Dear design office,

We make instruments for cell therapy and sell them through dealers to hospital and university laboratories. We need a benchtop machine that concentrates, washes and formulates cells in a closed single-use kit. It spins the kit's chamber, turns its stopcocks, pumps, weighs the hanging bags, and rocks and cools the product bag. We expect to sell 150 a year. It is a premium product: reliability and a clean look come before cost. A dealer's technician must be able to open it on site with hand tools.

The kit is fixed. Its chamber is 61 mm outside, 57 mm in the bore, holds 220 mL, and has an 8 mm air spigot underneath. It must reach 1,600 g (7,100 rpm), with vacuum or up to 2 bar on the spigot. In a 20 °C room it must stay below 18 °C. The cassette has four stopcocks, 72 mm apart across and 45 mm between rows, each needing up to 0.5 N m. The pump tube has a 4.8 mm bore, and we need at least 350 mL/min.

Four bags are weighed separately, and two more only hang. One weighed hook may carry 15 kg, and all hooks together 20 kg. The product bag, up to 1 kg, is held at 4 °C while it rocks at least 15 degrees each way front to back and 10 degrees each way side to side.

The machine stands on a 600 mm deep bench, plugs included. It may be 850 mm wide, 1,050 mm high and 45 kg. It runs on 100 to 240 V and draws 1,000 W at most.

Nobody may reach the chamber while it turns, yet the kit must come out after a power cut. If a chamber leaks, its 220 mL must not reach the electrics. IEC 61010-1 and 61010-2-020 apply.

Kind regards,
Head of Instruments

---

**What 1,600 g and a full pole ask**

At 7,100 rpm (743 rad/s) the wall of a 57 mm bore sees 743² x 0.0285 / 9.81 = 1,600 g. A 0.4 kg rotor with 0.22 kg of liquid, at about 25 mm radius of gyration, stores roughly 100 J, so the chamber needs a strong pit and a locked cover. The other hard case is 15 kg on the outermost hook. The bag weighs only 10 N, but it must rock and stay cold.

**Where each station stands**

With the mixer in front of the centrifuge and the cassette behind, the depth would be 274 + 234 + 128 = 636 mm, too much for the bench. So the centrifuge tower and cassette deck form a central spine. The mixer lies to the left, screen and pump to the right, and the pole rises at the back.

Everything stands on a 6 mm steel plate. The plate weighs about 14 kg, which keeps the centre of mass low. The outermost hook hangs within the right feet and 15 mm behind the rear ones, so 15 kg there tips backwards with 2 N m against more than 50 N m from the machine's weight.

**Spinning and blowing through one axle**

A chuck straight on the motor is simplest. But 20 mm of 8 mm shaft, loaded 81 mm up, gives about 400 N/mm. With 0.55 kg of chuck and full chamber it whirls near 8,100 rpm, too close to 7,100. A solid shaft also carries no air.

So the chuck sits on its own hollow axle of hardened stainless 420, in a 6002 above and a 6000 below, with centres 44 mm apart. A wave washer preloads both with 40 N. Two PTFE lip seals between the bearings form the air union. At 2 bar each is pushed with 0.2 x π/4 x (22² - 12²) = 53 N, so a circlip stands behind each.

The chuck is turned from solid aluminium, and an O-ring squeezed 12 % grips the chamber. The motor gives 0.2 N m continuously and 0.5 N m at peak. Seal drag, estimated at 28 W, takes 28 / 743 = 0.04 N m. Three legs on rubber mounts carry the unit, and they screw up or down to set how far the pit's rim stands above the tower's cover.

**A cold pit that can leak**

A Peltier element cools a fixed aluminium pit round the chuck. Bearings and seals make heat, so they stay below a 10 mm phenolic ring. Aluminium conducts some 500 times better, though the four stainless screws through the ring add roughly a third to the heat that the phenolic passes.

The pit floor is closed by a V-ring on the axle. The pit holds only about 90 mL outside the chamber, but liquid from a cracked chamber levels off inside and outside it, about 75 mm above the pit's floor and well below its rim. A hose leads to a self-closing coupling in the back wall for a waste bag. Holes right through the pit's 9 mm wall would leave only thread lock to seal the cooler's two screws, so they end blind, 1.1 mm short of the bore.

**Covers locked in motion**

Two 7 mm stainless covers swing apart sideways. Screw heads over their pivots and over a common stud hold them down. A knob draws them together, then a sprung bolt rises into the knob, which it can do only when the knob is latched. Two cover switches and the bolt's contact lie in series in the drive's safe-stop input, with no processor between. The bolt's coil gets current only at standstill. In a power cut, a pull knob at the back draws the bolt by cable.

**Stopcocks and pump**

One motor with a gear train to four stopcocks would need clutches. Four 28 mm gear motors give 0.6 N m each and turn independently. They hang on a plate 20 mm under the deck, and each driver passes a lip seal. A bought four-roller head moves 1 mL a turn. Its stepper runs at 405 rpm with 0.25 N m.

**Rocking a cold bag**

A single tilting axis cannot tip the bag both ways, so a yoke carries pitch and a hub above it carries roll. For pitch, about 2.3 kg of tray lies some 50 mm forward (1.1 N m), and a bag at the dish's front edge adds 10 N x 0.144 m = 1.4 N m. Nose down at 17 degrees both levers grow by 12 to 15 mm, which makes about 3 N m in all. The worm motor gives 3.5 N m, and being self-locking it needs no brake. Each 12 mm shaft runs in two 6801 bearings.

Two Peltier elements sit under a milled aluminium dish. Their heat goes through a finned sink and a pleated duct out of the floor, not into the case. The duct is 105 mm long drawn out, against 91 mm at the worst corner of travel.

**Weighing 15 kg on a thin arm**

A pole fixed to the plastic cover would sag and spoil the weighing. A 15 mm aluminium stem bolts to a steel post on the base plate instead, and carries a 12 mm beam. The hooks hang within the stem's thickness, so bags hardly bend it forwards or back.

A double hook would take two bags on the outermost cell. But 15 kg in its outer bow, 26 mm further out, loads the cell's screwed end with 147 N x 68.5 mm = 10 N m, against 196 N x 42.5 mm = 8.3 N m at its 20 kg rating. So each cell carries a single hook, whose bowl lies straight under its M6 thread: 147 N x 42.5 mm = 6.2 N m. The 6 mm wire bends with 147 N x 12 mm, which with the direct pull gives 107 MPa at the inside of the curve, about half of the 205 MPa at which stainless 304 yields.

The cell's two screws resist these 6.2 N m over a 13 mm pitch, up to about 550 N each. Class 12.9 screws at 4 N m clamp with about 5 kN, and at 0.2 friction hold 1,000 N.

**Making 150 a year**

- **Covers:** three injection mouldings in flame-retardant PC-ABS, because vents, seats and the kerb round the pole come out in one shot. Walls are 4 mm and the sides lean so that they draw. The tools weigh heavily on 150 sets a year, and I accept that for the finish.
- **Pole shells:** shallow and plain, so vacuum-formed ABS.
- **Tray, lid, catches and holders:** sintered PA12, which needs no tools.
- **Metal:** most flat plates are laser-cut, and parts with bearing seats are turned or milled.

**Power, cables and hoses**

Spindle peak, computer, cooling and control draw 19.4 + 1.4 + 6.9 + 6 = 33.7 A at 24 V, or 809 W. At 88 % efficiency that is about 920 W from the mains. One supply feeds spindle and computer, the other cooling and control. A sheet roof keeps drips off both. Mixer leads loop inside the bellows near the pivots. Load-cell cables run down the stem through a foam collar.

**Building and opening it up**

Supplies, boards, centrifuge and gimbal go on the open plate. The rear cover follows, then pump, deck and pole while the front is still open. Mixer cover and front cover come next, and the pit ring and its covers close the top. Covers screw on from beneath, the rear one also from above to its two pillars. The bellows peels off its hook-and-loop tape.

**Check against the brief**

- **Width, depth, height:** met. About 750 mm of 850 over the pole's right tip, about 500 mm deep with 100 mm of the bench's 600 left for plugs, 912 mm of 1,050 high.
- **Mass:** met, 40 kg against 45.
- **Mains power:** not shown yet. About 920 W against 1,000 rests on an assumed 88 % efficiency, so the draw has to be measured at 100 V, where supplies lose more; if it is too high, the spindle drive's peak current must be limited further. Both supplies take 100 to 240 V.
- **1,600 g and 2 bar:** the motor's rating meets 7,100 rpm; smooth running on the mounts, seal life and the air union's tightness at 2 bar and under vacuum are to be tested.
- **Chamber below 18 °C:** to be tested. I estimate 14 °C at full speed, but about 20 °C in a 27 °C room.
- **Stopcocks and pump:** met, 0.6 N m against 0.5 on the kit's 72 x 45 mm pattern, and 405 mL/min against 350.
- **Rocking:** the gimbal allows 17 and 12 degrees each way. The pitch motor's 3.5 N m against about 3 leaves little for the pull of bellows and duct, so full travel with a bag at the front edge is to be tested.
- **Bag at 4 °C:** to be tested; I estimate 40 W of cooling left for the bag.
- **Hooks:** four weighed and two plain, met. 15 kg on one weighed hook is to be tested. Hook, screws and cell hold by calculation; the cell's friction joint has 80 % in hand, but depends on dry faces and correct torque. 20 kg in all is to be proof-loaded.
- **Access:** missed at two points. The covers leave a 31 mm opening for the kit's tubes, which admits a finger, and the hand release also draws the bolt while the rotor turns; without power that coasts for about 0.0004 x 743 / 0.04 = 7 s. The opening must shrink round the kit's tubes until no finger passes, to a size taken from the kit. A screw release must replace the pull knob, cut the drive at its first turn and take longer to undo than the longest run-down, which has to be measured. Taking the kit out after a power cut isn't shown yet: the knob pulls 12 mm and the bolt must drop 10.5 mm to free the covers, so the cable may lose 1.5 mm at most, which has to be tried, also with the screw release. Conformity with 61010-1 and containment under 61010-2-020 are to be tested.
- **Leak:** missed if air pressure empties the chamber, otherwise to be tested. At rest the liquid of a cracked chamber stays below the pit's rim. If air pressure drives all 220 mL out, the pit overflows even with a waste bag plugged on. The air pump's 6 L/min can do it in 2.2 s; in that time the hose's 3.5 mm barb, under 0.34 m of head, passes at most 2.2 x 25 = 55 mL, and the pit holds 90 mL. So the controller stops spindle and air pump and vents the spigot as soon as the leak sensor on the pit's floor is wet; how much comes out before the rest levels off is to be tested. If the pit can't hold it, it needs an overflow that leads clear of the electrics.
- **Service with hand tools:** missed for a technician alone. Hand tools are enough, but covers and supplies are screwed from beneath, so the 40 kg machine must first be tipped or set on blocks. Covers must screw on from the side and all that stands on the plate from above, so that nobody has to tip it; the skirt will then show screw heads. Where these clear the trim and the hand grips, and how each bought unit is held from above, has to be worked out.
- **Cost:** not costed; the cover moulds are the largest risk.

**Still open to fingers and liquid**

The changes to access and service aren't yet in the model that follows. Both hold up its release, and the second also the cover moulds. The leak under air pressure holds up the release too, until its test is passed.

design.py (build123d, millimetres) builds the pieces and their assembly, and ends with product, the parts list, where each made piece names the folder of its shop programs. Its other words: bodies: what moves as one, the first standing still; joins: how the copies of a body hold; joints: a tree, each at 0 in the pose drawn; after: joints that move first; holds_by: the pair that keeps a setting, or hand, or load; stops: copies that meet at the end of a range; cables: drawn only; order: each copy with the way it comes from, and how far; show: about six seconds of the product at work; slings: cloth or cord fast to two bodies; in_place: wound, tied or threaded where it sits; carries: the load of its use; yearly: how many are made in a year; spec: the ratings, loads, sizes and flows of such a product; drives: what moves each axis; tools: tool points with their payload; tolerances: datums, sizes and fits that matter, by piece. Part 1 of 5:

FILE: design.py
"""Sefia cell processing instrument: centrifuge, stopcock deck, peristaltic pump, two-axis thermal mixer and weighing pole."""

from functools import cache
from math import acos, asin, atan2, cos, degrees, radians, sin, sqrt, tan
from typing import NamedTuple

from build123d import *


# ---------------------------------------------------------------- outer skin
WALL, SEAM = 4, 0.6
SKIRT_Z, HALF_W, FRONT_Y, BACK_Y = 20, 369, -197.2, 233
SIDE_LEAN, SIDE_R, SEAM_LEAN = 1.5, 20, 1
BAY_X, BAY_Z, HUMP_Y, WING_R = -142, 84, 150, 8
# Side outlines as (y, z, corner radius)
SLOPE = tan(radians(SIDE_LEAN))
CONSOLE = [(FRONT_Y + 115 * SLOPE, 115, 32), (-45, 176, 80), (4, 179, 12), (103, 254, 50), (176, 271, 60), (213, 259, 22)]
BAY = [(FRONT_Y + BAY_Z * SLOPE, BAY_Z, 22), (HUMP_Y - 2.5, BAY_Z, 12), (HUMP_Y + 2.5, 275, 34), (213, 259, 22)]
TOWER_Y, TOWER_R, TOWER_Z, TOWER_LEAN, TOWER_EDGE = -123, 117, 327, 2, 13
NECK_SPLAY, NECK_BACK, NECK_CORNER, NECK_EDGE = 3.66, 240, 24, 9
STEP_Y, STEP_HALF, STEP_Z, STEP_SPLAY, NECK_Z = -50, 68, 353, 25, 401
DECK_Y, DECK_Z, DECK_SLOPE = 107, 379, 17
# The apron round the tower's front, as (z, centre y, radius); its flat, as (y, z); its scoop, as (x, z)
APRON = [(SKIRT_Z, -142, 116), (303, -128, 105)]
FACET = [(-252.5, SKIRT_Z), (-231, 260)]
SCOOP = [(31, 210), (37, 250), (52, 281), (74, 297), (98, 302)]
SCOOP_BLEND_Z = 268
LEFT_SEAM = -125.5
CROSS_SEAM = [(3, 0), (-1, 180), (-126, 305), (-129, 430)]
SEAM_LAP, SEAM_SEAL_T, SEAM_SEAL_Z = 7, 2, 50  # a T-section seal fills each seam and lies under both its covers
GASKET_T, GASKET_GAP, PAD_D = 1.5, 1, 9.5  # foam under deck and pump panel; pads round the screws set its squeeze
GUIDE_AT, GUIDE_D, GUIDE_TOP, GUIDE_SEAT = (-126.5, -43), 7, 185, 182
TRIM_Z, TRIM_H, TRIM_T, TRIM_X = 46, 5, 0.6, 127  # the trim lies on the wall, not in a groove
GRIP_Y, GRIP_L, GRIP_Z = 20, 125, 35
VENT_X, VENT_L, VENT_W, VENT_Z, VENT_PITCH, VENT_ROWS = (-276, -184), 86, 3.5, 214, 9.5, 13

# ---------------------------------------------------------------- chassis
TIGHT = 0.02  # a pressed pin or ring is so much larger than its hole
FOOT_H, FOOT_SEAT, BASE_T = 25, 6, 6
FLOOR = FOOT_H + BASE_T
BASE_HALF, BASE_FRONT, BASE_BACK, BASE_NOSE, BASE_TAIL = 362, -190, 224, -245, 233
FEET = [(-320, -155), (320, -155), (-342, 185), (342, 185), (0, -218)]
# Lugs bonded into the covers, as (cover, x, y, the way that the wall lies); the leaning ones suit the back and the tower's flat
LUG_X, LUG_FRONT, LUG_BACK, LUG_NOSE = 354.65, -182.3, 216.5, -237.4
UPRIGHT_LUGS = [("Mixer", -335, LUG_FRONT, 180), ("Mixer", -160, LUG_FRONT, 180), ("Mixer", -LUG_X, -80, 90), ("Mixer", -LUG_X, 120, 90),
                ("Front", 150, LUG_FRONT, 180), ("Front", 335, LUG_FRONT, 180), ("Front", LUG_X, -80, -90), ("Rear", LUG_X, 14, -90), ("Rear", LUG_X, 120, -90)]
LEANING_LUGS = [("Mixer", -335, LUG_BACK, 0), ("Mixer", -160, LUG_BACK, 0), ("Front", -22, LUG_NOSE, 180), ("Front", 22, LUG_NOSE, 180), ("Rear", -107, LUG_BACK, 0),
                ("Rear", 110, LUG_BACK, 0), ("Rear", 335, LUG_BACK, 0)]
LUG_W, LUG_H, LUG_REACH, LUG_TAIL, LUG_LEAN = 20, 15, 10, 7, 4.75
INSERT_D, INSERT_L, INSERT_HOLE, BOSS_D = 5.6, 4, 8.5, 12  # the hole of an M4 heat-set insert, which is 6.3 over its knurl
PILLARS, PILLAR_D, PILLAR_H, PILLAR_THREAD = [(-58, 16), (58, 16)], 10, STEP_Z - WALL - FLOOR, 10  # they carry the neck, where the cassette is pressed on
POST_T, POST_HALF, POST_FRONT, POST_TOP, POST_TOP_D, POST_TOE, POST_FOOT = 4, 58, 104, 360, 24, 40, 86
POST_SCREWS = [(x, y) for x in (-75, 75) for y in (115, 170)]
BRACKET_T, BRACKET_Y, BRACKET_L, BRACKET_TOP, BRACKET_FOOT, FAN_Z = 4, 161, 184, 225, 38, 160
BAFFLE_T, BAFFLE_WEB, BAFFLE_Z = 10, 5, 92
BRACKET_X = sum(VENT_X) / 2
BRACKET_SCREWS = [(BRACKET_X + x, BRACKET_Y + 28) for x in (-46 - 38, 0, 46 + 38)]
FAN_S, FAN_T, FAN_PITCH, FAN_BORE, GUARD_T = 80, 25, 71.5, 76, 2
EXHAUST_S, EXHAUST_T, EXHAUST_PITCH, EXHAUST_BORE, EXHAUST_AT = 70, 15, 61.5, 67, 265
FLOOR_VENTS = [*[(16 * k, -185, 90) for k in (-2, -1, 1, 2)], *[(x, -45, 0) for x in (155, 205, 300)]]  # x, y, angle
REAR_T, REAR_HALF, REAR_FROM, REAR_TO, REAR_WINDOW = 2, 57, 6, 352, (44, 38)
REAR_SCREWS = [(x, y) for y in (30, 110, 225, 340) for x in (-51, 51)]
INLET_AT, PORTS_AT, PORTS_CUT = 70, 150, (64, 36)
INLET_CUT, INLET_SCREWS, INLET_BEHIND, INLET_TABS, PORTS_SCREWS = (27.5, 47.5), 20, 24, (10.5, 17.5), 37  # IEC 60320 C14
BOOT_WALL, BOOT_FROM, BOOT_ROOM, BOOT_MOUTH, TAB_LEADS = 2.5, 8, 11.5, (25.7, 45.7), 5  # an insulating boot covers the inlet's terminals
# Through the console's back wall, as (x, z): the pit's drain coupling, and the knob that draws the cover lock without power
DRAIN_OUT, RELEASE_AT, FITTING_D, FITTING_THREAD, FITTING_L, RELEASE_PULL = (-105, 110), (130, 200), 12, 14, 28, 12  # M12 x 1
# Bought units on the floor as (x, y, length along x, along y, height, screw pitch along x, along y)
UNITS = {"motion supply": (274, 88, 124, 225, 41, 50, 150), "thermal supply": (149, 85, 115, 215, 30, 50, 150), "computer": (-134, 85, 84, 146, 36, 60, 120),
         "spindle drive": (-62, -20, 80, 54, 25, 64, 38), "peltier controller": (40, -20, 76, 60, 28, 60, 44), "air pump": (0, 132, 90, 54, 56, 74, 38), "valve block": (-30, 55, 76, 34, 46, 60, 20)}
ROOF_AT, ROOF_L, ROOF_W, ROOF_T, ROOF_LIP, ROOF_RISE = (76, -27), 271, 235, 1.5, 12, 60
ROOF_POSTS = [(86.5, 0), (86.5, 95), (341.5, 0), (341.5, 160)]
FUSE_AT, FUSE_H, FUSE_SEAT = (252, -45), 14, 3
EARTHS, PANEL_EARTH, TAG_T, TAG_L, LOCK_T = [(40, 211), (-40, 220)], (-22, 30), 0.8, 16, 0.9
BOARD_T, BOARD_RISE, LOOM_Y, BEND = 1.6, 10, -33, 3.2  # cables bend at BEND diameters
LOOM_POST_X, LOOM_POST_W, LOOM_POST_T, LOOM_POST_H, LOOM_POST_FOOT, TIE_SLOTS = 110, 24, 2, 114, 24, (46, 64, 82, 100)
LOOM_POST_BACK = LOOM_Y + 2 + LOOM_POST_T
LOOM_POST_SCREWS = [(LOOM_POST_X + x, LOOM_POST_BACK - 16) for x in (-6, 6)]
FLOOR_SADDLES, POST_SADDLE = [(-270, -55), (-150, -55), (-170, -96), (-240, 88), (-186, 30)], (-13, 290)
CONTROL_AT, CONTROL_L, CONTROL_W = (235, -117), 200, 110
CONTROL_HOLES = [(x, y) for y in (-50, 50) for x in (-95, 0, 95)]
CONTROL_PLUGS = {**{name: (x, 44) for name, x in {"stopcock 1": -80, "stopcock 2": -58, "stopcock 3": -36, "stopcock 4": -14, "pitch": 14, "roll": 36, "pump": 61}.items()}, "power": (84, 38),
                 **{name: (x, -42) for name, x in {"weighing": -84, "spindle": -67.5, "peltier": -51.5, "computer": -37.5, "keys": -18, "button": 11, "air pump": 23, "valves": 41,
                                                   "fan 1": 58, "fan 2": 67, "fan 3": 76, "fan 4": 85}.items()},
                 "fan 5": (89, -26), "lock": (-89, -8), "cover 1": (-91, 3), "cover 2": (-81, 3)}
WEIGH_Z, WEIGH_L, WEIGH_W, PLUG_H = 165, 100, 100, 7
WEIGH_HOLES = [(x, y) for y in (-45, 45) for x in (-45, 45)]
WEIGH_PLUGS = {**{f"cell {k}": (x, 40) for k, x in enumerate((-30, -10, 10, 30), 1)}, "link": (-32, -41),
               **{name: (x, -41) for name, x in {"pressure 1": -13, "pressure 2": 1, "optical": 15, "bubble": 29}.items()},
               **{name: (x, -30) for name, x in {"level 1": -20, "leak": -6, "piston": 8, "level 2": 22}.items()}}

# ---------------------------------------------------------------- centrifuge, inside
PIT_Y = -121
MOUNT_H, MOUNT_STUD, LEG_D, LEG_H, LEG_R = 20, 18, 20, 37, 55
LEG_SET, LEG_NUT = 5, 3  # each leg is screwed up or down its mount's stud, from -2 to +3, and locked by a thin nut
MOTOR_PLATE_Z, MOTOR_PLATE_D, MOTOR_PLATE_T, MOTOR_PILOT, MOTOR_HOLES_R = FLOOR + MOUNT_H + LEG_SET + LEG_H, 134, 10, 25, 19
HOUSING_Z, HOUSING_H, HOUSING_D, FLANGE_D, FLANGE_T, FLANGE_HOLES_R, HOUSING_HOLES_R = 101, 84, 55, 76, 8, 34, 23
COUPLING_Z, COUPLING_SCREWS, COUPLING_ROOM = 105, [(6.5, 4), (6.5, 20)], 28
# The bearings are sealed and stand back to back, outside the air seals. The upper one rests on a shoulder; the wave washer pushes the lower one's
# sliding outer ring away from it, so that its 40 N pass through the balls of both.
TOP_BORE, TOP_D, TOP_W, TOP_BEARING_Z = 15, 32, 9, 175.8  # 6002
LOW_BORE, LOW_D, LOW_W, LOW_BEARING_Z, WAVE_H = 10, 26, 8, 132, 1.4  # 6000
JOURNAL_OVER = 0.005  # the middle of k5
AIR_Z, AIR_ROOM, AIR_ROOM_H, PORT_FACE, PORT_FACE_D = 158, 16, 8, HOUSING_D / 2 - 1, 12
SEAL_BORE, SEAL_D, SEAL_W, SEAL_LEAD_IN = 12, 22, 7, 20
CLIP_GROOVE, CLIP_SLOT, CLIP_T, CLIP_BACK, CLIP_LUG, CLIP_GAP, CLIP_EYE = 23, 1.1, 1, 2.5, 4.2, 5.1, 2  # DIN 472, 22 x 1, behind each air seal
SUPPORT_T, SUPPORT_RECESS, SUPPORT_BORE, UPSTAND_D, UPSTAND_H, WASHER_T = 8, 2, 19.5, 34, 3, 0.8
SUPPORT_RELIEF, SUPPORT_RELIEF_H = 22, 2  # clears the upper bearing's inner ring
# A V-ring V-18A, 5.5 wide when free, turns with the axle under its flange. Its lip runs on the support plate, faced to Ra 0.8, on the warm side of the thermal break
FLOOR_SEAL_W, FLOOR_SEAL_BODY, FLOOR_SEAL_SECTION, FLOOR_SEAL_ROOM = 4.5, 3.4, 3, 28
FLOOR_SEAL_BORE = 17.4  # it is moulded at 16 and stretched on to the axle
SUPPORT_Z = HOUSING_Z + HOUSING_H - SUPPORT_RECESS
BREAK_Z, BREAK_T, BREAK_LIP, REBATE_R, REBATE_H = SUPPORT_Z + SUPPORT_T, 10, 3, 38.6, 1.5  # O-rings 73 x 2
DRAIN_AT, BARB_L, BARB_THREAD, FLOOR_LEAD_R = (0, -32.5), 16, 6, 30
AXLE_Z, AXLE_END_D, AXLE_SHOULDER_D, AXLE_FLANGE_D, AXLE_FLANGE_T, AXLE_PILOT, AXLE_HOLES_R = 118, 8, 18, 36, 6, 20, 14
CHUCK_Z, CHUCK_H, CHUCK_D, CHUCK_BORE, CHUCK_FLOOR, SIGHT_R, SIGHT_W, SIGHT_ARC = 201, 121, 68, 62, 8, 24.5, 10, 56
LAND_D, LAND_W, LAND_RAMP, DOWEL_D, DOWEL_AT = 69, 12, 2, 3, (AXLE_HOLES_R, 0)  # the chuck's two balancing lands, and the dowel that lets it go on one way only
PIT_Z, PIT_D, PIT_BORE, PIT_FLAT, PIT_HOLES_R, COOLER_Z = BREAK_Z + BREAK_T, 100, 72, 45, 43, 262
JACKET_T, JACKET_Z, JACKET_H, JACKET_ARC, JACKET_NOTCH = 8, 205, 98, 280, (265, 25, 15)  # the notch's start, angle and depth
# Thermal grease goes on both faces of each Peltier element and under the mixer's sink. The pit sink's screws are drawn up in turn to 0.4 N m,
# and the dish's to 0.5 N m, with thread lock
PELTIER_S, PELTIER_T, THERMOSTAT_T, THERMOSTAT_Y = 40, 4, 2.5, 33
SINK_S, SINK_L, SINK_BASE, SINK_SCREWS, FIN_T, FIN_PITCH, FIN_H, FINS = 80, 114, 6, 52, 0.5, 1.8, 34, 46  # 0.14 K/W with its fan
SHROUD_T, SHROUD_HALF, SHROUD_TOP, SHROUD_BORE = 3, 42, 44, 70
RING_Z, RING_D, RING_T, RING_FLAT, RING_EDGE, RING_RECESS = TOWER_Z + 1.5, 164, 12.5, 61, 3, 1.5
# A sponge cord, 10 high, stands in a groove under the ring. The covers squeeze it by 30 %, and by 20 to 40 % if they stand 1 lower or higher
RING_SEAL_IN, RING_SEAL_W, RING_SEAL_CORNER, RING_GROOVE = 2, 5, 10, 5.5
PIT_H = RING_Z + RING_RECESS - PIT_Z
COVER_Z, COVER_T, COVER_R, COVER_CENTRE, COVER_HOLE, COVER_GAP, COVER_EDGE = RING_Z + RING_T + 0.3, 7, 56, -3, 31, 0.3, 2
COVER_NOSE, COVER_HEEL, COVER_PIVOT, COVER_OPENS = (12, -69), 45.5, (6.5, 43.5), 57
COVER_STUD, SLEEVE_D, SLEEVE_H, HEAD_SEAT, HEAD_SINK, RING_INSERT_L = (0, -62), 6, 5, 8, 2.5, 8  # the shut covers close on the stud and lie under its head
KNOB_AT, KNOB_H, KNOB_GAP, LATCH_R, LATCH_STOP_R, LATCH_TURN, LATCH_PIN, LATCH_GROOVE = (11, -55), 17, 0.7, 15, 8, 70, 3, 3.4
KNOB_SIDE = [(-19, 11, 8), (-4, 11, 4), (1, 8.5, 4), (5, 10, 3), (9, 7.5, 3.2), (14, 11, 2)]
KNOB_LOBES = [*[(x, -y, r) for x, y, r in KNOB_SIDE], *reversed(KNOB_SIDE)]
INTERLOCKS, INTERLOCK_L, INTERLOCK_PITCH, COVER_MAGNET = [(-24, -50), (24, -50)], 25, 0.5, (4, 2)  # M5 x 0.5
# A spring pushes the lock's bolt up through ring and right cover into the latched knob; its coil draws it back, or a cable in its tail
LOCK_AT, LOCK_D, LOCK_L, LOCK_NOSE, BOLT_D, BOLT_IN, BOLT_TAIL, BOLT_STROKE = (8, -61), 19, 38, 6, 3, 2.8, 6, 11
LOCK_TAIL_D, LOCK_TAIL_L, BOLT_WAYS = 6.5, 22, (3.6, 3.8, 4.2)  # only the lock's nose guides the bolt; it clears its holes in ring, cover and knob, and is hardened, so that it springs back from a forced knob
TOWER_OPENING, OPENING_FLAT = 74, 53
BUMPER_L, BUMPER_H, BUMPER_T, BUMPER_Z = 134, 22, 2, 339

# ---------------------------------------------------------------- valve deck and sensors
DECK_T, DECK_RIM, DECK_HALF = 10, 4, [(80, -66, 7), (69, 68, 7)]
DECK_SCREWS = [(-70, -57), (70, -57), (-60, 60), (60, 60)]
STOPCOCKS = [(x, y) for y in (-22.5, 22.5) for x in (-36, 36)]
DECK_SEAL_D, DECK_SEAL_IN, DECK_BORE = 20, 4.5, 9  # a driver runs on its gearhead's bearings alone, and clears the deck
DRIVER_D, DRIVER_HUB, DRIVER_LOW, DRIVER_NECK, DRIVER_SET_Z, VALVE_PILOT = 8, 14, -28, -13.5, -22, 16
BLADE_D, BLADE_W, BLADE_FROM, BLADE_TO = 6, 3.5, 4, 8
VALVE_PLATE, VALVE_DROP, VALVE_HOLES_R = (120, 88, 3), 20, 11
VALVE_POSTS = [(x, y) for y in (-38, 38) for x in (-54, 54)]
CATCH_L, CATCH_W, CATCH_T, CATCH_Y = 37, 30, 2, 27
CATCH_SCREWS = [(-14, 10), (14, 10), (0, -10)]
CATCH_LEDGE = (-7, -3, 6)  # the rib in front of the rear leaf, on which the cassette's edge lies, as (front, back, top)
# Each leaf of a catch stands in a closed well, as (x, half of the leaf's width, front, back)
REAR_WELL, FRONT_WELLS = (0, 10, -2.2, 4.5), [(x, 3.5, -10.5, -4) for x in (-12, 12)]
LEAF_T, LEAF_ROOT, WELL_WALL = 2.5, -18, 1.6
BLOCK_HALF, BLOCK_EDGE_H, BLOCK_H, BLOCK_SCREWS = [(77, -43, 6), (66, 38, 3)], 12, 20, [(-65, -14), (65, -14)]
TUBE_SLOTS, SLOT_W, SLOT_Z, FORK_Y, FORK_S, FORK_H = (0, 33), 5, 10, -22, 14, 16
FORK_GAP, FORK_LEAD = 3.4, 1.4  # a sensor's fork squeezes the kit's 4.1 tube, which holds it and carries the sound
BLOCK_SLOPE_Y, BLOCK_BACK_H = 16, 6.5
FLAP_T, FLAP_FRONT, FLAP_BACK, FLAP_TAB, FLAP_TAB_L, FLAP_NOTCH = 3, -41, 17, (13, 31), 8, (1, 6)
FLAP_PLAN = [(-6, FLAP_BACK, 1), (-6, FLAP_FRONT, 1), (39, FLAP_FRONT, 1), (55, FLAP_BACK, 2)]
# The flap's one arm is hinged between the slots, behind the crown: opened, the flap stands behind the block and both slots lie free
FLAP_Y, FLAP_Z, FLAP_ARM, FLAP_ROOT, FLAP_KNUCKLE, FLAP_HEEL, FLAP_PLAY, FLAP_OPENS, FLAP_PIN, FLAP_PIN_L = 32, 12.4, (10, 23), 5, 3, 6.5, 0.3, 100, 2, 24
PORTS = [(-74, -80), (74, -80)]
DRIP_LEFT, DRIP_RIGHT, DRIP_OUT = (124, 327, 48, 62), (-18, 256, 43, 38), 28  # y, z, width, height
CHEEK_HEADS, CHEEK_EYE, HEAD_SUNK = [(12, 21), (-4, 21)], (13, 18), 2  # in the right holder's cheeks, as (height, distance from the wall)

# ---------------------------------------------------------------- console
PUMP_X, PUMP_Y, PANEL_L, PANEL_W, PANEL_T, PANEL_SCREWS = 220, 62, 183, 103, 4, (164, 83)
HEAD_AT, HEAD_S, HEAD_TOP, HEAD_H, HEAD_LIFT, HEAD_SCREWS, NEMA_PITCH, NEMA_PILOT = (42, 0), 62, 27, 36, 10, 26, 31, 22  # NEMA 17
SCREEN_X, SCREEN_Y, SCREEN_L, SCREEN_W, SCREEN_BEVEL, SCREEN_MARGIN, SCREEN_T = 226, -109, 177, 98, 30, 5, 10
KEYS_X, KEYS_Y, KEYS_L, KEYS_W, KEYS_T, STOP_X, LAMPS = 219, 150, 80, 22, 1, -24, [(0, 4), (13, 4), (26, 4)]
POWER_AT, USB_AT, BUTTON_HOLE = (-158, 82), (16, 108), 16.2

# ---------------------------------------------------------------- pole
POLE_Y, POLE_D, POLE_EDGE, POLE_TOP, POLE_DRAFT, POLE_PAST = 200, 45.5, 10, 912, 3, 5
POLE_SHEET, POLE_WALL, POLE_SPARE, POLE_TIP = 3.2, 2.75, 0.08, 344  # the sheet thins as it is formed; seam and screws leave it room
ARM_X, ARM_TOP_Z, ARM_TOP_R, ARM_LOW_Z, ARM_LOW_R = 30, 843, 487, 776, 535
POLE_FOOT_Z, POLE_RUN_OUT = NECK_Z + 0.3, 370
POLE_STEM = [(-47, POLE_RUN_OUT), (-47, 440, 120), (-110, 812), (-39, 798), (14, 456, 60), (49, 414, 14), (49, POLE_RUN_OUT)]
ARMPITS = [(-108, 794, 28), (-36, 780, 44)]
HUB_X, HUB_Z, HUB_R, HUB_ANGLES, HUB_CAP, BOLT_CAP = -55, 794, 41, (16, 143, 260), 41, 17
BEAM_T, BEAM_INSET, BEAM_HALF, STEM_T, STEM_Y = 12, 11, 285, 15, 193
STEM = [(-39, 210, 4), (13, 210, 4), (13, 420, 30), (-39, 768, 30), (-3, 797, 9), (-8, 817, 9), (-98, 832, 9), (-94, 760, 60), (-39, 425, 60)]
# A kerb round the stem's opening keeps out what is spilt on the neck, and a foam collar on the stem sheds what runs down it
KERB_T, KERB_H, KERB_PLAY, KERB_CABLES, STEM_SEAL_T, STEM_SEAL_SQUEEZE = 2.4, 8, 1, 3, 4, 1
CELL_CABLE, CELL_LANES = 2.5, (-17.5, -15, -12.5, -10)
STEM_BOLTS = [(x, z) for z in (230, 340) for x in (-27, 1)]
SHELL_SCREWS, STEM_SCREW = [(-190, 857), (ARM_X, 818), (250, 857)], (-4, 460)
# Hooks as (x, underside of the load cell, the way they open, the way the cell runs); nuts clamp each to its cell or to the bar
WEIGHED = [(-276, 885, -1, 1), (-156, 820, -1, 1), (158, 801, 1, -1), (336, 885, 1, -1)]
FIXED_X, FIXED_Z = (20, 80), 789
HOOK_D, HOOK_H, HOOK_IN, HOOK_R, HOOK_NECK_R, HOOK_VEER, HOOK_SWEEP, HOOK_TIP, HOOK_SLOT = 6, 83, 23, 12, 9, 50, 190, 10, 10
HOOK_THREAD_L, HOOK_BORE, HOOK_NUT, WEIGHED_SLOT = 28, 6.2, 3, 20
CELL_L, CELL_H, CELL_END, CELL_HOLES = 62, 18, 6, (36, 49)
BAR_L, BAR_H, BAR_HOLES = 80, CELL_H, (-12, 12)

# ---------------------------------------------------------------- mixer
MIXER_X, MIXER_Y, MIXER_Z, ROLL_RISE = -254, -19, 122, 20
PITCH, ROLL, PITCH_MOST, ROLL_MOST = -14, 10, 17, 12
TRAY_HALF, TRAY_FRONT, TRAY_BACK, TRAY_Z, TRAY_H, TRAY_R = 88, -161, 113, 22, 21, 15
LID_WALL, LID_NOSE, LID_Z, HINGE_Y = 3, 87, 96, 41
MOUTH_HALF, MOUTH_H, BROW_HALF, BROW_H = 69, 8, 43, 18
HINGE_X, HINGE_L, HINGE_D, HINGE_DROP, HINGE_SCREWS, LID_OPENS = 35, 40, 6, 11, (24, 22), 95
BELLOWS_HALF, BELLOWS_FRONT, BELLOWS_BACK, BELLOWS_FOLD, GUSSET, PLEATS = 86, -152, 120, 17, 10, (0, 0.27, 0.47, 0.76, 1)
BELLOWS_HEMS = (2.5, 4)  # the flat flanges at its foot and under the tray
BAY_OPENING = (138, 238, -16)
DUCT_Y, GRILLE_PITCH, GRILLE_SLOT = -108, 12, 8
DUCT_CREST, DUCT_FOLD, DUCT_PLEATS, DUCT_WALL = 83, 72, 8, 1.5  # pulled flat the pleats are 105 long, and the gimbal draws them to 91
SPIGOT_D, SPIGOT_H, SPIGOT_CUFF, SPIGOT_BEAD, TIE_W, TIE_T = 74, 9, 7.5, 0.6, 3.6, 1.2
CUFF_D = SPIGOT_D - 0.4 + 2 * DUCT_WALL  # each cuff is stretched onto its spigot
PIVOT_D, PIVOT_HALF, PIVOT_BEARING, PIN_D, CHEEK_T, CHEEK_IN = 12, 20, 21, 4, 8, 22
CHEEK_OUT, PIVOT_SEAT = CHEEK_IN + CHEEK_T, PIVOT_BEARING - 0.01
CHEEK = [(-27, FLOOR - MIXER_Z), (43, FLOOR - MIXER_Z), (43, -8, 8), (8, 27, 8), (-27, 27, 20)]
CHEEK_SCREWS, CHEEK_PINS, WORM_SLANT = (-18, 34), (-4, 20), 45
WORM_HOLES, WORM_THREAD = [(u, v) for u in (13, -35) for v in (-15, 15)], 6
WORM_SHAFT, WORM_OUT, WORM_FLAT, WORM_FLAT_L = 8, 15, 3, 12
YOKE_LOW, YOKE_TOP, YOKE_TAIL, YOKE_HEAD = -10, 8, -21, 38
HUB_HALF, HUB_LOW, HUB_SCREWS = 12, -9.5, [(0, -11), (0, 11)]
CRADLE_T, CRADLE_IN, SINK_Y = 6, 3.5, -85
DISH_L, DISH_W, DISH_Y, DISH_RIM, DISH_DEEP, DISH_SCREWS = 176, 136, -60, 4, 6, (50, 50)
DISH_JOINT = 2  # filled with sealant
TRAY_SCREWS = [(x, y) for y in (-110, 0, 90) for x in (-77, 77)]
HOOD_SCREWS, HOOD_SCREW_Z, MAGNETS, LEAD_HOLE = (-50, 0, 50), 52, [(-78, -138), (78, -138)], (-52, -30)
DISH_SENSOR, CRADLE_SENSOR = (LEAD_HOLE[0], SINK_Y + 4), (-20, -47)
TAB_X, TAB_Y, TAB_L, TAB_TOE, TAB_T, TAB_WELL = 78, 54, 10, 6, 4, 2  # the hood's front hooks under the tray's top, in closed wells
RIB_T, RIB_DROP, RIB_L = 3, 9, 55
LEAD_BUSH, LEAD_BORE = 16, 13
SEAL_STRIP = (140, 14, 10)


# ================================================================ helpers
CUT = Mode.SUBTRACT


def outline(points, inset=0):
    """A closed outline through (u, v) or (u, v, corner radius), moved inward by inset."""
    with BuildSketch() as face:
        with BuildLine():
            Polyline([p[:2] for p in points], close=True)
        make_face()
        for p in points:
            if len(p) > 2 and p[2]:
                fillet(face.vertices().sort_by_distance((p[0], p[1], 0))[0], p[2])
        if inset:
            offset(amount=-inset, kind=Kind.INTERSECTION)
    sketch = face.sketch
    return sketch if sketch.faces()[0].normal_at().Z > 0 else Sketch([-sketch.faces()[0]])


def mirrored(half):
    """The whole of an outline that is symmetric about u = 0."""
    return [*half, *[(-p[0], *p[1:]) for p in reversed(half)]]


def prism(face, start, end, plane=Plane.XY):
    """Extrudes a sketch between two heights over a plane."""
    with BuildPart() as part:
        with BuildSketch(plane.offset(start)):
            add(face)
        extrude(amount=end - start)
    return part.part


def drafted(face, start, end, neutral, lean):
    """A prism along z that narrows upward by lean, and has the sketch's size at the neutral height."""
    with BuildPart() as part:
        add(prism(face, start, end))
        draft(part.faces().filter_by(lambda f: abs(f.normal_at().Z) < 0.5), Plane.XY.offset(neutral), lean)
    return part.part


def block(x0, x1, y0, y1, z0, z1):
    return Solid.make_box(x1 - x0, y1 - y0, z1 - z0, Plane((x0, y0, z0)))


def polar(radius, angle, x=0, y=0):
    return (x + radius * cos(radians(angle)), y + radius * sin(radians(angle)))


def ring(radius, count, first=0):
    return [polar(radius, first + 360 * k / count) for k in range(count)]


def swung(points, by):
    return [(u * cos(radians(by)) - v * sin(radians(by)), u * sin(radians(by)) + v * cos(radians(by))) for u, v in points]


def grid(u, v, x=0, y=0):
    return [(x + a * u / 2, y + b * v / 2) for b in (-1, 1) for a in (-1, 1)]


def rounded(length, width, radius, x=0, y=0):
    corners = grid(length, width, x, y)
    return outline([(*corners[k], radius) for k in (0, 1, 3, 2)])


def turned(outside, inside=()):
    """Revolves about z. Both lists are (radius, z) from the bottom up; a piece without a bore starts and ends on the axis."""
    with BuildPart() as part:
        with BuildSketch(Plane.XZ):
            add(outline([*outside, *reversed(inside)]))
        revolve(axis=Axis.Z)
    return part.part


def tube(outer, inner, z0, z1):
    return turned([(outer / 2, z0), (outer / 2, z1)], [(inner / 2, z0), (inner / 2, z1)])


def rod(d, z0, z1, x=0, y=0):
    return Solid.make_cylinder(d / 2, z1 - z0, Plane((x, y, z0)))


def grille(d, pitch, width, count):
    """Slots along x that fill a circle."""
    with BuildSketch() as face:
        for y in [(k - (count - 1) / 2) * pitch for k in range(count)]:
            with Locations((0, y)):
                SlotOverall(round(2 * sqrt((d - width) ** 2 / 4 - y**2) + width), width)
    return face.sketch


def arc_slot(radius, width, start, end):
    with BuildSketch() as face:
        with BuildLine() as path:
            CenterArc((0, 0), radius, start, end - start)
        SlotArc(path.edges()[0], width)
    return face.sketch


THREAD_PITCH = {2: 0.4, 2.5: 0.45, 3: 0.5, 4: 0.7, 5: 0.8, 6: 1, 8: 1.25}
TAP_DRILL = {2: 1.6, 3: 2.5, 4: 3.3, 5: 4.2, 6: 5, 8: 6.8}
CLEARANCE = {2: 2.4, 3: 3.4, 4: 4.5, 5: 5.5, 6: 6.6, 8: 9}
SINK = {3: 6.8, 4: 9, 5: 11.2}  # ISO 10642
DOWN, UP = (0, 0, -1), (0, 0, 1)


class Drilled(NamedTuple):
    at: tuple
    along: tuple
    d: float
    depth: float
    tap: int = 0
    tap_depth: float = 0
    sink: float = 0
    ream: bool = False
    pitch: float = 0


def spots(points, z):
    return [(x, y, z) for x, y in points]


def plain(points, d, depth, along=DOWN, ream=False):
    return [Drilled(p, along, d, depth, ream=ream) for p in points]


def clear(points, size, thick, along=DOWN, sunk=False):
    return [Drilled(p, along, CLEARANCE[size], thick + 1, sink=SINK[size] * sunk if sunk else 0) for p in points]


def tapped(points, size, length, along=DOWN, through=False):
    length += 2 * THREAD_PITCH[size] * through
    return [Drilled(p, along, TAP_DRILL[size], length + 2 * THREAD_PITCH[size], size, length) for p in points]


def drills(holes):
    """The room that drill, tap and countersink take."""
    tools = []
    for h in holes:
        mouth = [(h.sink / 2, 0), (h.d / 2, (h.sink - h.d) / 2)] if h.sink else [(h.tap / 2, 0), (h.tap / 2, h.tap_depth), (h.d / 2, h.tap_depth)] if h.tap else [(h.d / 2, 0)]
        tools.append(Plane(h.at, z_dir=h.along) * drill_room((*mouth, (h.d / 2, h.depth), (0, h.depth + 0.3 * h.d))))
    return tools


@cache
def drill_room(points):
    return turned([(0, 0), *points])


def on(frame, points, z=0, flip=False):
    """Places on a frame; flipped, a screw goes in from beneath it."""
    return [frame * Pos(x, y, z) * Rot(180 * flip, 0, 0) for x, y in points]


def through_wall(frame, points, d):
    return [Drilled(tuple(p.position), tuple((p * Pos(0, 0, -1)).position - p.position), d, WALL + 1) for p in on(frame, points)]


def insert_holes(places):
    return [p * rod(INSERT_D, -INSERT_HOLE, 0) for p in places]


def bosses(places, height=11):
    return [p * rod(BOSS_D, -height, 0) for p in places]


# ================================================================ frames
def console_frame(x, y, row):
    (y0, z0, _), (y1, z1, _) = CONSOLE[row : row + 2]
    return Pos(x, y, z0 + (z1 - z0) * (y - y0) / (y1 - y0)) * Rot(degrees(atan2(z1 - z0, y1 - y0)), 0, 0)


def side_frame(y, z):
    return Pos(HALF_W, y, SKIRT_Z) * Rot(0, -SIDE_LEAN, 0) * Pos(0, 0, z - SKIRT_Z) * Rot(90, 90, 0)


def back_frame(x, z):
    y, top, _ = CONSOLE[-1]
    return Pos(x, BACK_Y + (y - BACK_Y) * z / top, z) * Rot(degrees(atan2(BACK_Y - y, top)) - 90, 0, 0)


def neck_frame(y, z, side):
    (x0, y0), slope = polar(TOWER_R, NECK_SPLAY, 0, TOWER_Y), -tan(radians(NECK_SPLAY))
    foot = Plane((side * (x0 + slope * (y - y0)), y, SKIRT_Z), x_dir=(slope, side, 0), z_dir=(side, -slope, 0))
    return foot.location * Rot(-TOWER_LEAN, 0, 0) * Pos(0, z - SKIRT_Z, 0)


WORLD = Location()
PIT = Pos(0, PIT_Y, 0)
COOLER = PIT * Pos(0, PIT_FLAT, COOLER_Z) * Rot(-90, 0, 0)
DECK = Pos(0, DECK_Y, DECK_Z) * Rot(DECK_SLOPE, 0, 0)
BLOCK = Pos(0, 0, STEP_Z)
SCREEN = console_frame(SCREEN_X, SCREEN_Y, 0)
PANEL = console_frame(PUMP_X, PUMP_Y, 2)
HEAD = PANEL * Pos(*HEAD_AT)
KEYS = console_frame(KEYS_X, KEYS_Y, 3)
POWER, USB = side_frame(*POWER_AT), side_frame(*USB_AT)
DRAIN, RELEASE = back_frame(*DRAIN_OUT), back_frame(*RELEASE_AT)
DRIPS = [neck_frame(*DRIP_LEFT[:2], -1), neck_frame(*DRIP_RIGHT[:2], 1)]
REAR = Pos(0, NECK_BACK, SKIRT_Z) * Rot(90 + TOWER_LEAN, 180, 0)
POLE = Pos(0, POLE_Y, 0) * Rot(90, 0, 0)
STEM_FACE = Pos(0, STEM_Y, 0) * Rot(90, 0, 0)
WEIGH = Pos(0, STEM_Y - POST_T, WEIGH_Z) * Rot(90, 0, 0)
MIXER = Pos(MIXER_X, MIXER_Y, MIXER_Z)
YOKE = MIXER * Rot(PITCH, 0, 0)
TRAY = YOKE * Pos(0, 0, ROLL_RISE) * Rot(0, ROLL, 0)


# ================================================================ outer skin
def side_prism(rows, inset):
    return prism(outline([(FRONT_Y, 0), *rows, (BACK_Y, 0)], inset), -400, 400, Plane.YZ)


def flank(rows, inset, inner_x, side):
    """A console: its side outline drawn out from inner_x to the leaning side wall, with the edge rounded."""
    with BuildPart() as part:
        add(side_prism(rows, inset))
        for x, way in ((side * (HALF_W - inset), side), (inner_x, -side)):
            split(bisect_by=Plane((x, 0, SKIRT_Z), z_dir=(way * cos(radians(SIDE_LEAN)), 0, sin(radians(SIDE_LEAN)))), keep=Keep.BOTTOM)
        ends = part.faces().sort_by(Axis.X)[::side]
        fillet(ends[-1].edges().filter_by(lambda e: e.center().Z > 10), SIDE_R - inset)
        if side > 0:
            fillet(part.faces().sort_by(Axis.X)[0].edges().filter_by(lambda e: e.center().Z > 10), WING_R - inset)
    return part.part


def column(inset, top):
    """The tapering column that tower and neck share."""
    radius = TOWER_R - inset
    x, y = polar(radius, NECK_SPLAY, 0, TOWER_Y)
    half = x - (NECK_BACK - inset - y) * tan(radians(NECK_SPLAY))
    with BuildPart() as part:
        with BuildSketch(Plane.XY.offset(SKIRT_Z - 1)):
            with BuildLine():
                Polyline((x, y), (half, NECK_BACK - inset), (-half, NECK_BACK - inset), (-x, y))
                ThreePointArc((-x, y), (0, TOWER_Y - radius), (x, y))
            make_face()
        extrude(amount=top - SKIRT_Z + 1, dir=(0, 0, 1))
        draft(part.faces().filter_by(lambda f: abs(f.normal_at().Z) < 0.5), Plane.XY.offset(SKIRT_Z), TOWER_LEAN)
        fillet(part.faces().sort_by(Axis.Y)[-1].edges().sort_by(SortBy.LENGTH)[-2:], NECK_CORNER - inset)
    return part.part


def tower(inset):
    with BuildPart() as part:
        add(column(inset, TOWER_Z - inset))
        fillet(part.edges().group_by(Axis.Z)[-1], TOWER_EDGE - inset)
    return part.part


def neck(inset):
    foot_y, crest_y = (DECK_Y + (z - DECK_Z) / tan(radians(DECK_SLOPE)) for z in (STEP_Z, NECK_Z))
    side = [(-90, 280), (-90, STEP_Z), (foot_y, STEP_Z, 20), (crest_y, NECK_Z, 20), (260, NECK_Z), (260, 280)]
    plan = mirrored([(STEP_HALF, STEP_Y), (STEP_HALF + 60, STEP_Y + 60 * tan(radians(STEP_SPLAY))), (STEP_HALF + 60, 260)])
    with BuildPart() as part:
        add(column(inset, NECK_Z + 10))
        add(prism(outline(side, inset), -150, 150, Plane.YZ), mode=Mode.INTERSECT)
        crown = [e for f in part.faces() if f.normal_at().Z > 0.5 for e in f.edges()]
        fillet([e for e in crown if abs(e.center().X) > 30 and e.center().Y > -89 or e.center().Y > NECK_BACK - 25], NECK_EDGE - inset)
        add(drafted(outline(plan, inset), 270, NECK_Z + 20, BUMPER_Z, SIDE_LEAN), mode=Mode.INTERSECT)
    return part.part


def scoop_floor(inset):
    """Blends the tower's flat into its round."""
    (y0, z0), (y1, z1) = FACET
    low = SCOOP[0][1] - 10
    front = TOWER_Y - TOWER_R + (SCOOP_BLEND_Z - SKIRT_Z) * tan(radians(TOWER_LEAN))
    with BuildPart() as part:
        for z, y, sag in ((low, y0 + (y1 - y0) * (low - z0) / (z1 - z0) - 1.2, 0.5), (SCOOP_BLEND_Z, front + 0.7, 18)):
            with BuildSketch(Plane.XY.offset(z)):
                with BuildLine():
                    ThreePointArc((-60, y + inset + sag), (0, y + inset), (60, y + inset + sag))
                    Polyline((60, y + inset + sag), (60, -90), (-60, -90), (-60, y + inset + sag))
                make_face()
        loft(ruled=True)
    return part.part


def apron(inset):
    """The thicker front of the tower, with its flat and the scoop under the rim."""
    (y0, z0), (y1, z1) = FACET
    with BuildPart() as part:
        for z, y, radius in APRON:
            with BuildSketch(Plane((0, y, z - (z == SKIRT_Z) - inset), x_dir=(0, 1, 0))):
                Circle(radius - inset)
        loft(ruled=True)
        split(bisect_by=Plane((0, y0 + inset, z0), z_dir=(0, z1 - z0, y0 - y1)), keep=Keep.TOP)
        with BuildSketch(Plane.XZ.offset(100)):
            with BuildLine():
                edge = [(x + inset / 2, z - inset / 2) for x, z in SCOOP]
                Spline(edge)
                Spline([(-x, z) for x, z in edge])
                Polyline(edge[-1], (edge[-1][0], 320), (-edge[-1][0], 320), (-edge[-1][0], edge[-1][1]))
                Line(edge[0], (-edge[0][0], edge[0][1]))
            make_face()
        scoop = extrude(amount=200, dir=(0, -1, 0), mode=Mode.PRIVATE)
        add(scoop - scoop_floor(inset), mode=CUT)
    return part.part


@cache
def hull(inset):
    """The whole body as one solid; with an inset, the room inside it."""
    with BuildPart() as part:
        add(flank(CONSOLE, inset, BAY_X + inset, 1))
        add(flank(BAY, inset, BAY_X + 20, -1))
        add(tower(inset))
        add(neck(inset))
        add(apron(inset))
        split(bisect_by=Plane.XY.offset(SKIRT_Z - inset / 8), keep=Keep.TOP)
    return part.part


# ================================================================ pole skin
def arm_z(x, low_z, radius):
    return low_z + radius - sqrt(radius**2 - (x - ARM_X) ** 2)


def arm_band(inset):
    """The crescent of the pole's arm."""
    with BuildSketch() as face:
        with Locations((ARM_X, ARM_LOW_Z + ARM_LOW_R)):
            Circle(ARM_LOW_R - inset)
        with Locations((ARM_X, ARM_TOP_Z + ARM_TOP_R)):
            Circle(ARM_TOP_R + inset, mode=CUT)
        with Locations((ARM_X, POLE_TOP - inset)):
            Rectangle(900, 200, align=(Align.CENTER, Align.MAX), mode=Mode.INTERSECT)
    return face.sketch


@cache
def pole_room():
    """The room in half of the pole, run on past its seam at z = 0; x and y are the product's x and z."""
    with BuildPart() as part:
        with BuildSketch(Plane.XY.offset(-POLE_PAST)) as face:
            add(arm_band(POLE_WALL))
            add(outline(POLE_STEM, POLE_WALL))
            for x, z, radius in ARMPITS:
                fillet(face.vertices().sort_by_distance((x, z, 0))[0], radius + POLE_WALL)
        extrude(amount=POLE_D / 2 - POLE_WALL + POLE_PAST)
        draft(part.faces().filter_by(lambda f: abs(f.normal_at().Z) < 0.5), Plane.XY.offset(POLE_PAST), POLE_DRAFT)
        fillet(part.edges().group_by(Axis.Z)[-1].filter_by(lambda e: e.center().Y > POLE_RUN_OUT + 8), POLE_EDGE - POLE_WALL)
        for side in (-1, 1):
            split(bisect_by=Plane((ARM_X + side * POLE_TIP, POLE_TOP - POLE_WALL, 0), z_dir=(-side * cos(radians(20)), -sin(radians(20)), -0.2)))
    return part.part


@cache
def lid_body(inset):
    """Lid and rear hood of the mixer as one solid, about the roll axis."""
    low = TRAY_Z + TRAY_H
    side = [(TRAY_FRONT, low - 20), (TRAY_FRONT, LID_NOSE, 32), (HINGE_Y - 40, LID_Z, 900), (TRAY_BACK, LID_Z, 24), (TRAY_BACK, low - 20)]
    with BuildPart() as part:
        add(prism(outline(side, inset), inset - TRAY_HALF, TRAY_HALF - inset, Plane.YZ))
        fillet([e for f in part.faces().filter_by(Axis.X) for e in f.edges() if e.center().Z > low - 12], TRAY_R - inset)
        split(bisect_by=Plane.XY.offset(low + 0.3 - inset / 3), keep=Keep.TOP)
    return part.part


# ================================================================ covers
def trim_strip():
    with BuildPart() as part:
        add(flank(CONSOLE, -TRIM_T, 0, 1))
        add(flank(CONSOLE, 0, 0, 1), mode=CUT)
        add(prism(rounded(400, TRIM_H, TRIM_H / 2 - 0.1, TRIM_X + 200, TRIM_Z), -300, 300, Plane.XZ), mode=Mode.INTERSECT)
    return part.part


def right_trim(side):
    """Each cover on the right has its own length of trim, so that it comes off alone."""
    with BuildPart() as part:
        add(trim_strip())
        add(cross_cell(side), mode=Mode.INTERSECT)
    return part.part


def make_right_trim_strip():
    return right_trim(-1)


def make_rear_trim_strip():
    return right_trim(1)


def make_left_trim_strip():
    with BuildPart() as part:
        add(trim_strip())
        mirror(about=Plane.YZ, mode=Mode.REPLACE)
    return part.part


def grips():
    """A notch in each side of the skirt, where a hand takes hold of the base plate."""
    notch = outline([(GRIP_Y + u, *rest) for u, *rest in mirrored([(GRIP_L / 2 + 18, 14), (GRIP_L / 2, GRIP_Z, 8)])])
    return [prism(notch, *sorted((side * (HALF_W - 10), side * 400)), Plane.YZ) for side in (-1, 1)]


def rear_window():
    low, high = REAR_WINDOW
    return REAR * prism(outline(mirrored([(low, -10), (high, REAR_TO - 6, 4)])), -8, 5)


@cache
def skin():
    """The wall that the three covers are cut from."""
    with BuildPart() as part:
        add(hull(0))
        add([hull(WALL), *grips()], mode=CUT)
    return part.part


def side_cell(side):
    """All that lies left (-1) or right of the seam beside the mixer."""
    low, high = (LEFT_SEAM + side * SEAM / 2 + z * tan(radians(SEAM_LEAN)) for z in (0, 430))
    return prism(outline([(low, 0), (side * 420, 0), (side * 420, 430), (high, 430)]), -300, 300, Plane.XZ)


def cross_cell(side):
    """All that lies before (-1) or behind the seam across the instrument."""
    line = [(y + side * SEAM / 2, z) for y, z in CROSS_SEAM]
    return prism(outline([*line, (side * 300, line[-1][1]), (side * 300, 0)]), -420, 420, Plane.YZ)


def seam_band(half):
    return prism(outline([*[(y - half, z) for y, z in CROSS_SEAM], *[(y + half, z) for y, z in reversed(CROSS_SEAM)]]), -420, 420, Plane.YZ)


def side_band(half):
    top = LEFT_SEAM + 430 * tan(radians(SEAM_LEAN))
    return prism(outline([(LEFT_SEAM - half, 0), (LEFT_SEAM + half, 0), (top + half, 430), (top - half, 430)]), -300, 300, Plane.XZ)


@cache
def side_seal(side):
    """The seal beside the mixer. Its front length (-1) is on the mixer cover and is punched for the guide's screw; its rear length is on the rear cover and runs under the cross seam."""
    with BuildPart() as part:
        add([side_prism(CONSOLE, 0) & side_band(SEAM / 2), side_prism(CONSOLE, WALL) & side_band(SEAM_LAP)])
        add([side_prism(CONSOLE, WALL + SEAM_SEAL_T), block(-420, 420, -300, 300, 0, SEAM_SEAL_Z), rod(3, 0, GUIDE_TOP, *GUIDE_AT)], mode=CUT)
        split(bisect_by=Plane((0, CROSS_SEAM[1][0] - SEAM_LAP, 0), z_dir=(0, side, 0)))
    return part.part


@cache
def seam_seals():
    """The cross seal's two lengths, left and right of the pit; the front cover slides over its flange, which is notched at the USB socket's nut."""
    with BuildPart() as part:
        add([hull(0) & seam_band(SEAM / 2), hull(WALL) & seam_band(SEAM_LAP)])
        add([hull(WALL + SEAM_SEAL_T), rod(2 * TOWER_OPENING + 1, TOWER_Z - 10, TOWER_Z + 1, 0, PIT_Y), block(-420, 420, -300, 300, 0, SEAM_SEAL_Z)], mode=CUT)
        add([USB * rod(23, -2 * WALL, 0), side_prism(CONSOLE, WALL) & side_band(SEAM_LAP)], mode=CUT)
        add(side_cell(1), mode=Mode.INTERSECT)
    return part.solids().sort_by(Axis.X)


def roof_opening(face, z):
    return drafted(face, z - WALL - 2, z + 2, z - WALL, -SEAM_LEAN)


def tower_opening():
    with BuildSketch() as face:
        Circle(TOWER_OPENING)
        split(bisect_by=Plane((0, OPENING_FLAT, 0), z_dir=(0, -1, 0)))
    return PIT * roof_opening(face.sketch, TOWER_Z)

def vents():
    """The slots of the hump's front, through which the case draws its air."""
    with BuildSketch() as face:
        with Locations([(x, VENT_Z - k * VENT_PITCH) for x in VENT_X for k in range(VENT_ROWS)]):
            SlotOverall(VENT_L - 4, VENT_W)
    return prism(face.sketch, -BRACKET_Y, 10 - HUMP_Y, Plane.XZ)


@cache
def mixer_moulding():
    length, width, y = BAY_OPENING
    with BuildPart() as part:
        add(skin())
        add(side_cell(-1), mode=Mode.INTERSECT)
        add([roof_opening(rounded(length, width, 6, MIXER_X, MIXER_Y + y), BAY_Z), vents()], mode=CUT)
    return part.part


TAPPING_PILOT = 1.7  # for a 2.2 screw
MIXER_COVER_HOLES = plain([(*GUIDE_AT, CONSOLE[1][1])], TAPPING_PILOT, WALL + 4)


def make_mixer_cover():
    with BuildPart() as part:
        add(mixer_moulding())
        add(drills(MIXER_COVER_HOLES), mode=CUT)
    return part.part


def make_tube_guide():
    """A post beside the tower that keeps the mixer's tubes off the bellows."""
    with BuildPart() as part:
        add(rod(GUIDE_D, GUIDE_TOP - 20, GUIDE_TOP))
        fillet(part.edges().group_by(Axis.Z)[-1], 0.5)
        add([Pos(-GUIDE_AT[0], -GUIDE_AT[1]) * hull(0), rod(CLEARANCE[2], 0, GUIDE_TOP), rod(4.4, GUIDE_SEAT, GUIDE_TOP)], mode=CUT)
    return part.part


@cache
def front_moulding():
    with BuildPart() as part:
        add(skin())
        add(side_cell(1) & cross_cell(-1), mode=Mode.INTERSECT)
        add([tower_opening(), SCREEN * drafted(rounded(SCREEN_L, SCREEN_W, 2), -WALL - 1, 1, -WALL, -SCREEN_BEVEL)], mode=CUT)
    return part.part


FRONT_HOLES = through_wall(POWER, [(0, 0)], BUTTON_HOLE)


def make_front_cover():
    with BuildPart() as part:
        add(front_moulding())
        add(drills(FRONT_HOLES), mode=CUT)
    return part.part


def sunk(half, low, high, lean, uphill):
    """A pocket in a sloping face; it widens upward, and its uphill wall lies back so that the mould draws."""
    with BuildPart() as part:
        for z in (low, high):
            more, back = ((z - low) * tan(radians(angle)) for angle in (lean, uphill))
            with BuildSketch(Plane.XY.offset(z)):
                add(outline(mirrored([(x + more, y + (back if y > 0 else -more), r) for x, y, r in half])))
        loft(ruled=True)
    return part.part


def grown(half, by):
    return [(x + by, y + by * (1 if y > 0 else -1), r + by) for x, y, r in half]


def half_of(length, width, radius):
    return [(length / 2, -width / 2, radius), (length / 2, width / 2, radius)]


# The seats of valve deck and pump panel: frame, outline, opening, slope, screws
SEATS = [(DECK, DECK_HALF, half_of(VALVE_PLATE[0] + 4, VALVE_PLATE[1] + 6, 6), DECK_SLOPE, DECK_SCREWS),
         (PANEL, half_of(PANEL_L, PANEL_W, 8), half_of(PANEL_SCREWS[0] - 16, PANEL_SCREWS[1] - 8, 6), PANEL.orientation.X, grid(*PANEL_SCREWS))]
SEAT_FLOOR = -WALL - GASKET_GAP


def gasket_outline(k):
    _, seat, opening, _, screws = SEATS[k]
    with BuildSketch() as face:
        add(outline(mirrored(seat)))
        add(outline(mirrored(grown(opening, 1))), mode=CUT)
        with Locations(screws):
            Circle(PAD_D / 2 + GASKET_GAP, mode=CUT)
    return face.sketch


def make_deck_gasket():
    return prism(gasket_outline(0), 0, GASKET_T)


def make_panel_gasket():
    return prism(gasket_outline(1), 0, GASKET_T)


def stem_way(more):
    """The opening for the pole's stem and the cables in front of it."""
    left, right, front, back = STEM[0][0], STEM[1][0], STEM_Y - KERB_CABLES, STEM_Y + STEM_T
    more += KERB_PLAY
    return rounded(right - left + 2 * more, back - front + 2 * more, more + 0.6, (left + right) / 2, (front + back) / 2)


GATE_PAD = (STEM[1][0] + KERB_PLAY + KERB_T + 2, POLE_Y)


def kerb():
    """With the pad on which the sprue stands."""
    with BuildPart() as part:
        add(drafted(stem_way(KERB_T), NECK_Z - 1, NECK_Z + KERB_H, NECK_Z, SEAM_LEAN))
        add(Pos(*GATE_PAD) * turned([(0, NECK_Z - 1), (3.2, NECK_Z - 1), (3, NECK_Z + KERB_H), (0, NECK_Z + KERB_H)]))
    return part.part


def stem_seal_outline():
    left, right = STEM[0][0], STEM[1][0]
    with BuildSketch() as face:
        add(stem_way(KERB_T))
        with Locations(((left + right) / 2, STEM_Y + STEM_T / 2)):
            Rectangle(right - left, STEM_T, mode=CUT)
        add(rounded(len(CELL_LANES) * CELL_CABLE, 2 * CELL_CABLE, 1, sum(CELL_LANES) / len(CELL_LANES), STEM_Y), mode=CUT)
    return face.sketch


def make_stem_collar():
    """It is bedded in sealant on the stem and round the load cells' cables."""
    return prism(stem_seal_outline(), 0, STEM_SEAL_T)


@cache
def rear_moulding():
    with BuildPart() as part:
        add(skin())
        add(side_cell(1) & cross_cell(1), mode=Mode.INTERSECT)
        pad = turned([(0, SEAT_FLOOR), (PAD_D / 2 + GASKET_GAP, SEAT_FLOOR), (PAD_D / 2, -WALL), (0, -WALL)])
        for frame, seat, opening, slope, screws in SEATS:
            add(frame * sunk(grown(seat, 3.2), -2 * WALL, -0.5, 8, slope + 2) & hull(WALL / 2))
            add([frame * sunk(grown(seat, 0.5), SEAT_FLOOR, 2, 2, slope + 2), frame * sunk(opening, -2 * WALL - 1, 0, 2, slope + 2)], mode=CUT)
            add([p * pad for p in on(frame, screws)])
        add(kerb())
        add([tower_opening(), rear_window(), drafted(stem_way(0), NECK_Z - WALL - 2, NECK_Z + KERB_H + 1, NECK_Z - WALL, -SEAM_LEAN)], mode=CUT)
    return part.part


DRIP_SCREWS = [[(0, k * (size[3] / 2 - 7)) for k in (-1, 1)] for size in (DRIP_LEFT, DRIP_RIGHT)]
WALL_INSERTS = [(DECK * Pos(0, 0, -WALL), DECK_SCREWS), (PANEL * Pos(0, 0, -WALL), grid(*PANEL_SCREWS)), (BLOCK, BLOCK_SCREWS), *zip(DRIPS, DRIP_SCREWS), (REAR, REAR_SCREWS)]
REAR_COVER_HOLES = [*[h for frame, points in WALL_INSERTS for h in through_wall(frame, points, INSERT_D)], *[h for frame in DRIPS for h in through_wall(frame, [(0, 0)], 7)],
                    *through_wall(BLOCK, [(x, FORK_Y) for x in TUBE_SLOTS], 7), *through_wall(DECK, PORTS, 8.3), *through_wall(KEYS, LAMPS, 3.1),
                    *through_wall(KEYS, [(STOP_X, 0)], BUTTON_HOLE), *through_wall(USB, [(0, 0)], BUTTON_HOLE), *through_wall(BLOCK, PILLARS, CLEARANCE[4]),
                    *[h for frame in (DRAIN, RELEASE) for h in through_wall(frame, [(0, 0)], FITTING_D + 0.2)]]


def make_rear_cover():
    with BuildPart() as part:
        add(rear_moulding())
        add(drills(REAR_COVER_HOLES), mode=CUT)
    return part.part


LUG_HOLES = plain([(0, 0, 0)], INSERT_D, INSERT_HOLE, UP)


def lug(lean):
    """Stands on the base plate; its face toward +y is bonded to the cover."""
    with BuildPart() as part:
        add(prism(outline([(-LUG_TAIL, 0), (LUG_REACH, 0), (LUG_REACH - LUG_H * tan(radians(lean)), LUG_H), (-LUG_TAIL, LUG_H)]), -LUG_W / 2, LUG_W / 2, Plane.YZ))
        add(drills(LUG_HOLES), mode=CUT)
    return part.part


def make_upright_lug():
    return lug(SIDE_LEAN)


def make_leaning_lug():
    return lug(LUG_LEAN)


# ================================================================ chassis
def unit_screws(name):
    x, y, *_, along_x, along_y = UNITS[name]
    return grid(along_x, along_y, x, y)


UNIT_SCREWS = [p for name in UNITS for p in unit_screws(name)]
LUG_SCREWS = [(x, y) for _, x, y, _ in UPRIGHT_LUGS + LEANING_LUGS]
MOUNTS = ring(LEG_R, 3, 90)
CHEEK_X = [MIXER_X + side * (CHEEK_IN + CHEEK_T / 2) for side in (-1, 1)]
CHEEK_SCREWS_AT = [(x, MIXER_Y + y) for x in CHEEK_X for y in CHEEK_SCREWS]
CHEEK_PINS_AT = [(x, MIXER_Y + y) for x in CHEEK_X for y in CHEEK_PINS]
DUCT_SCREWS = grid(FAN_PITCH, FAN_PITCH, MIXER_X, DUCT_Y)
CONTROL_POSTS = [(CONTROL_AT[0] + x, CONTROL_AT[1] + y) for x, y in CONTROL_HOLES]
BASE_HOLES = [*clear(spots(UNIT_SCREWS + LUG_SCREWS + CHEEK_SCREWS_AT + PILLARS, BASE_T), 4, BASE_T), *clear(spots([(x, y + PIT_Y) for x, y in MOUNTS], BASE_T), 6, BASE_T),
              *tapped(spots(FEET + POST_SCREWS, BASE_T), 6, BASE_T, through=True), *tapped(spots(BRACKET_SCREWS + LOOM_POST_SCREWS + EARTHS + ROOF_POSTS + DUCT_SCREWS, BASE_T), 4, BASE_T, through=True),
              *tapped(spots([*CONTROL_POSTS, FUSE_AT], BASE_T), 3, BASE_T, through=True), *plain(spots(CHEEK_PINS_AT, BASE_T), PIN_D, BASE_T + 1)]
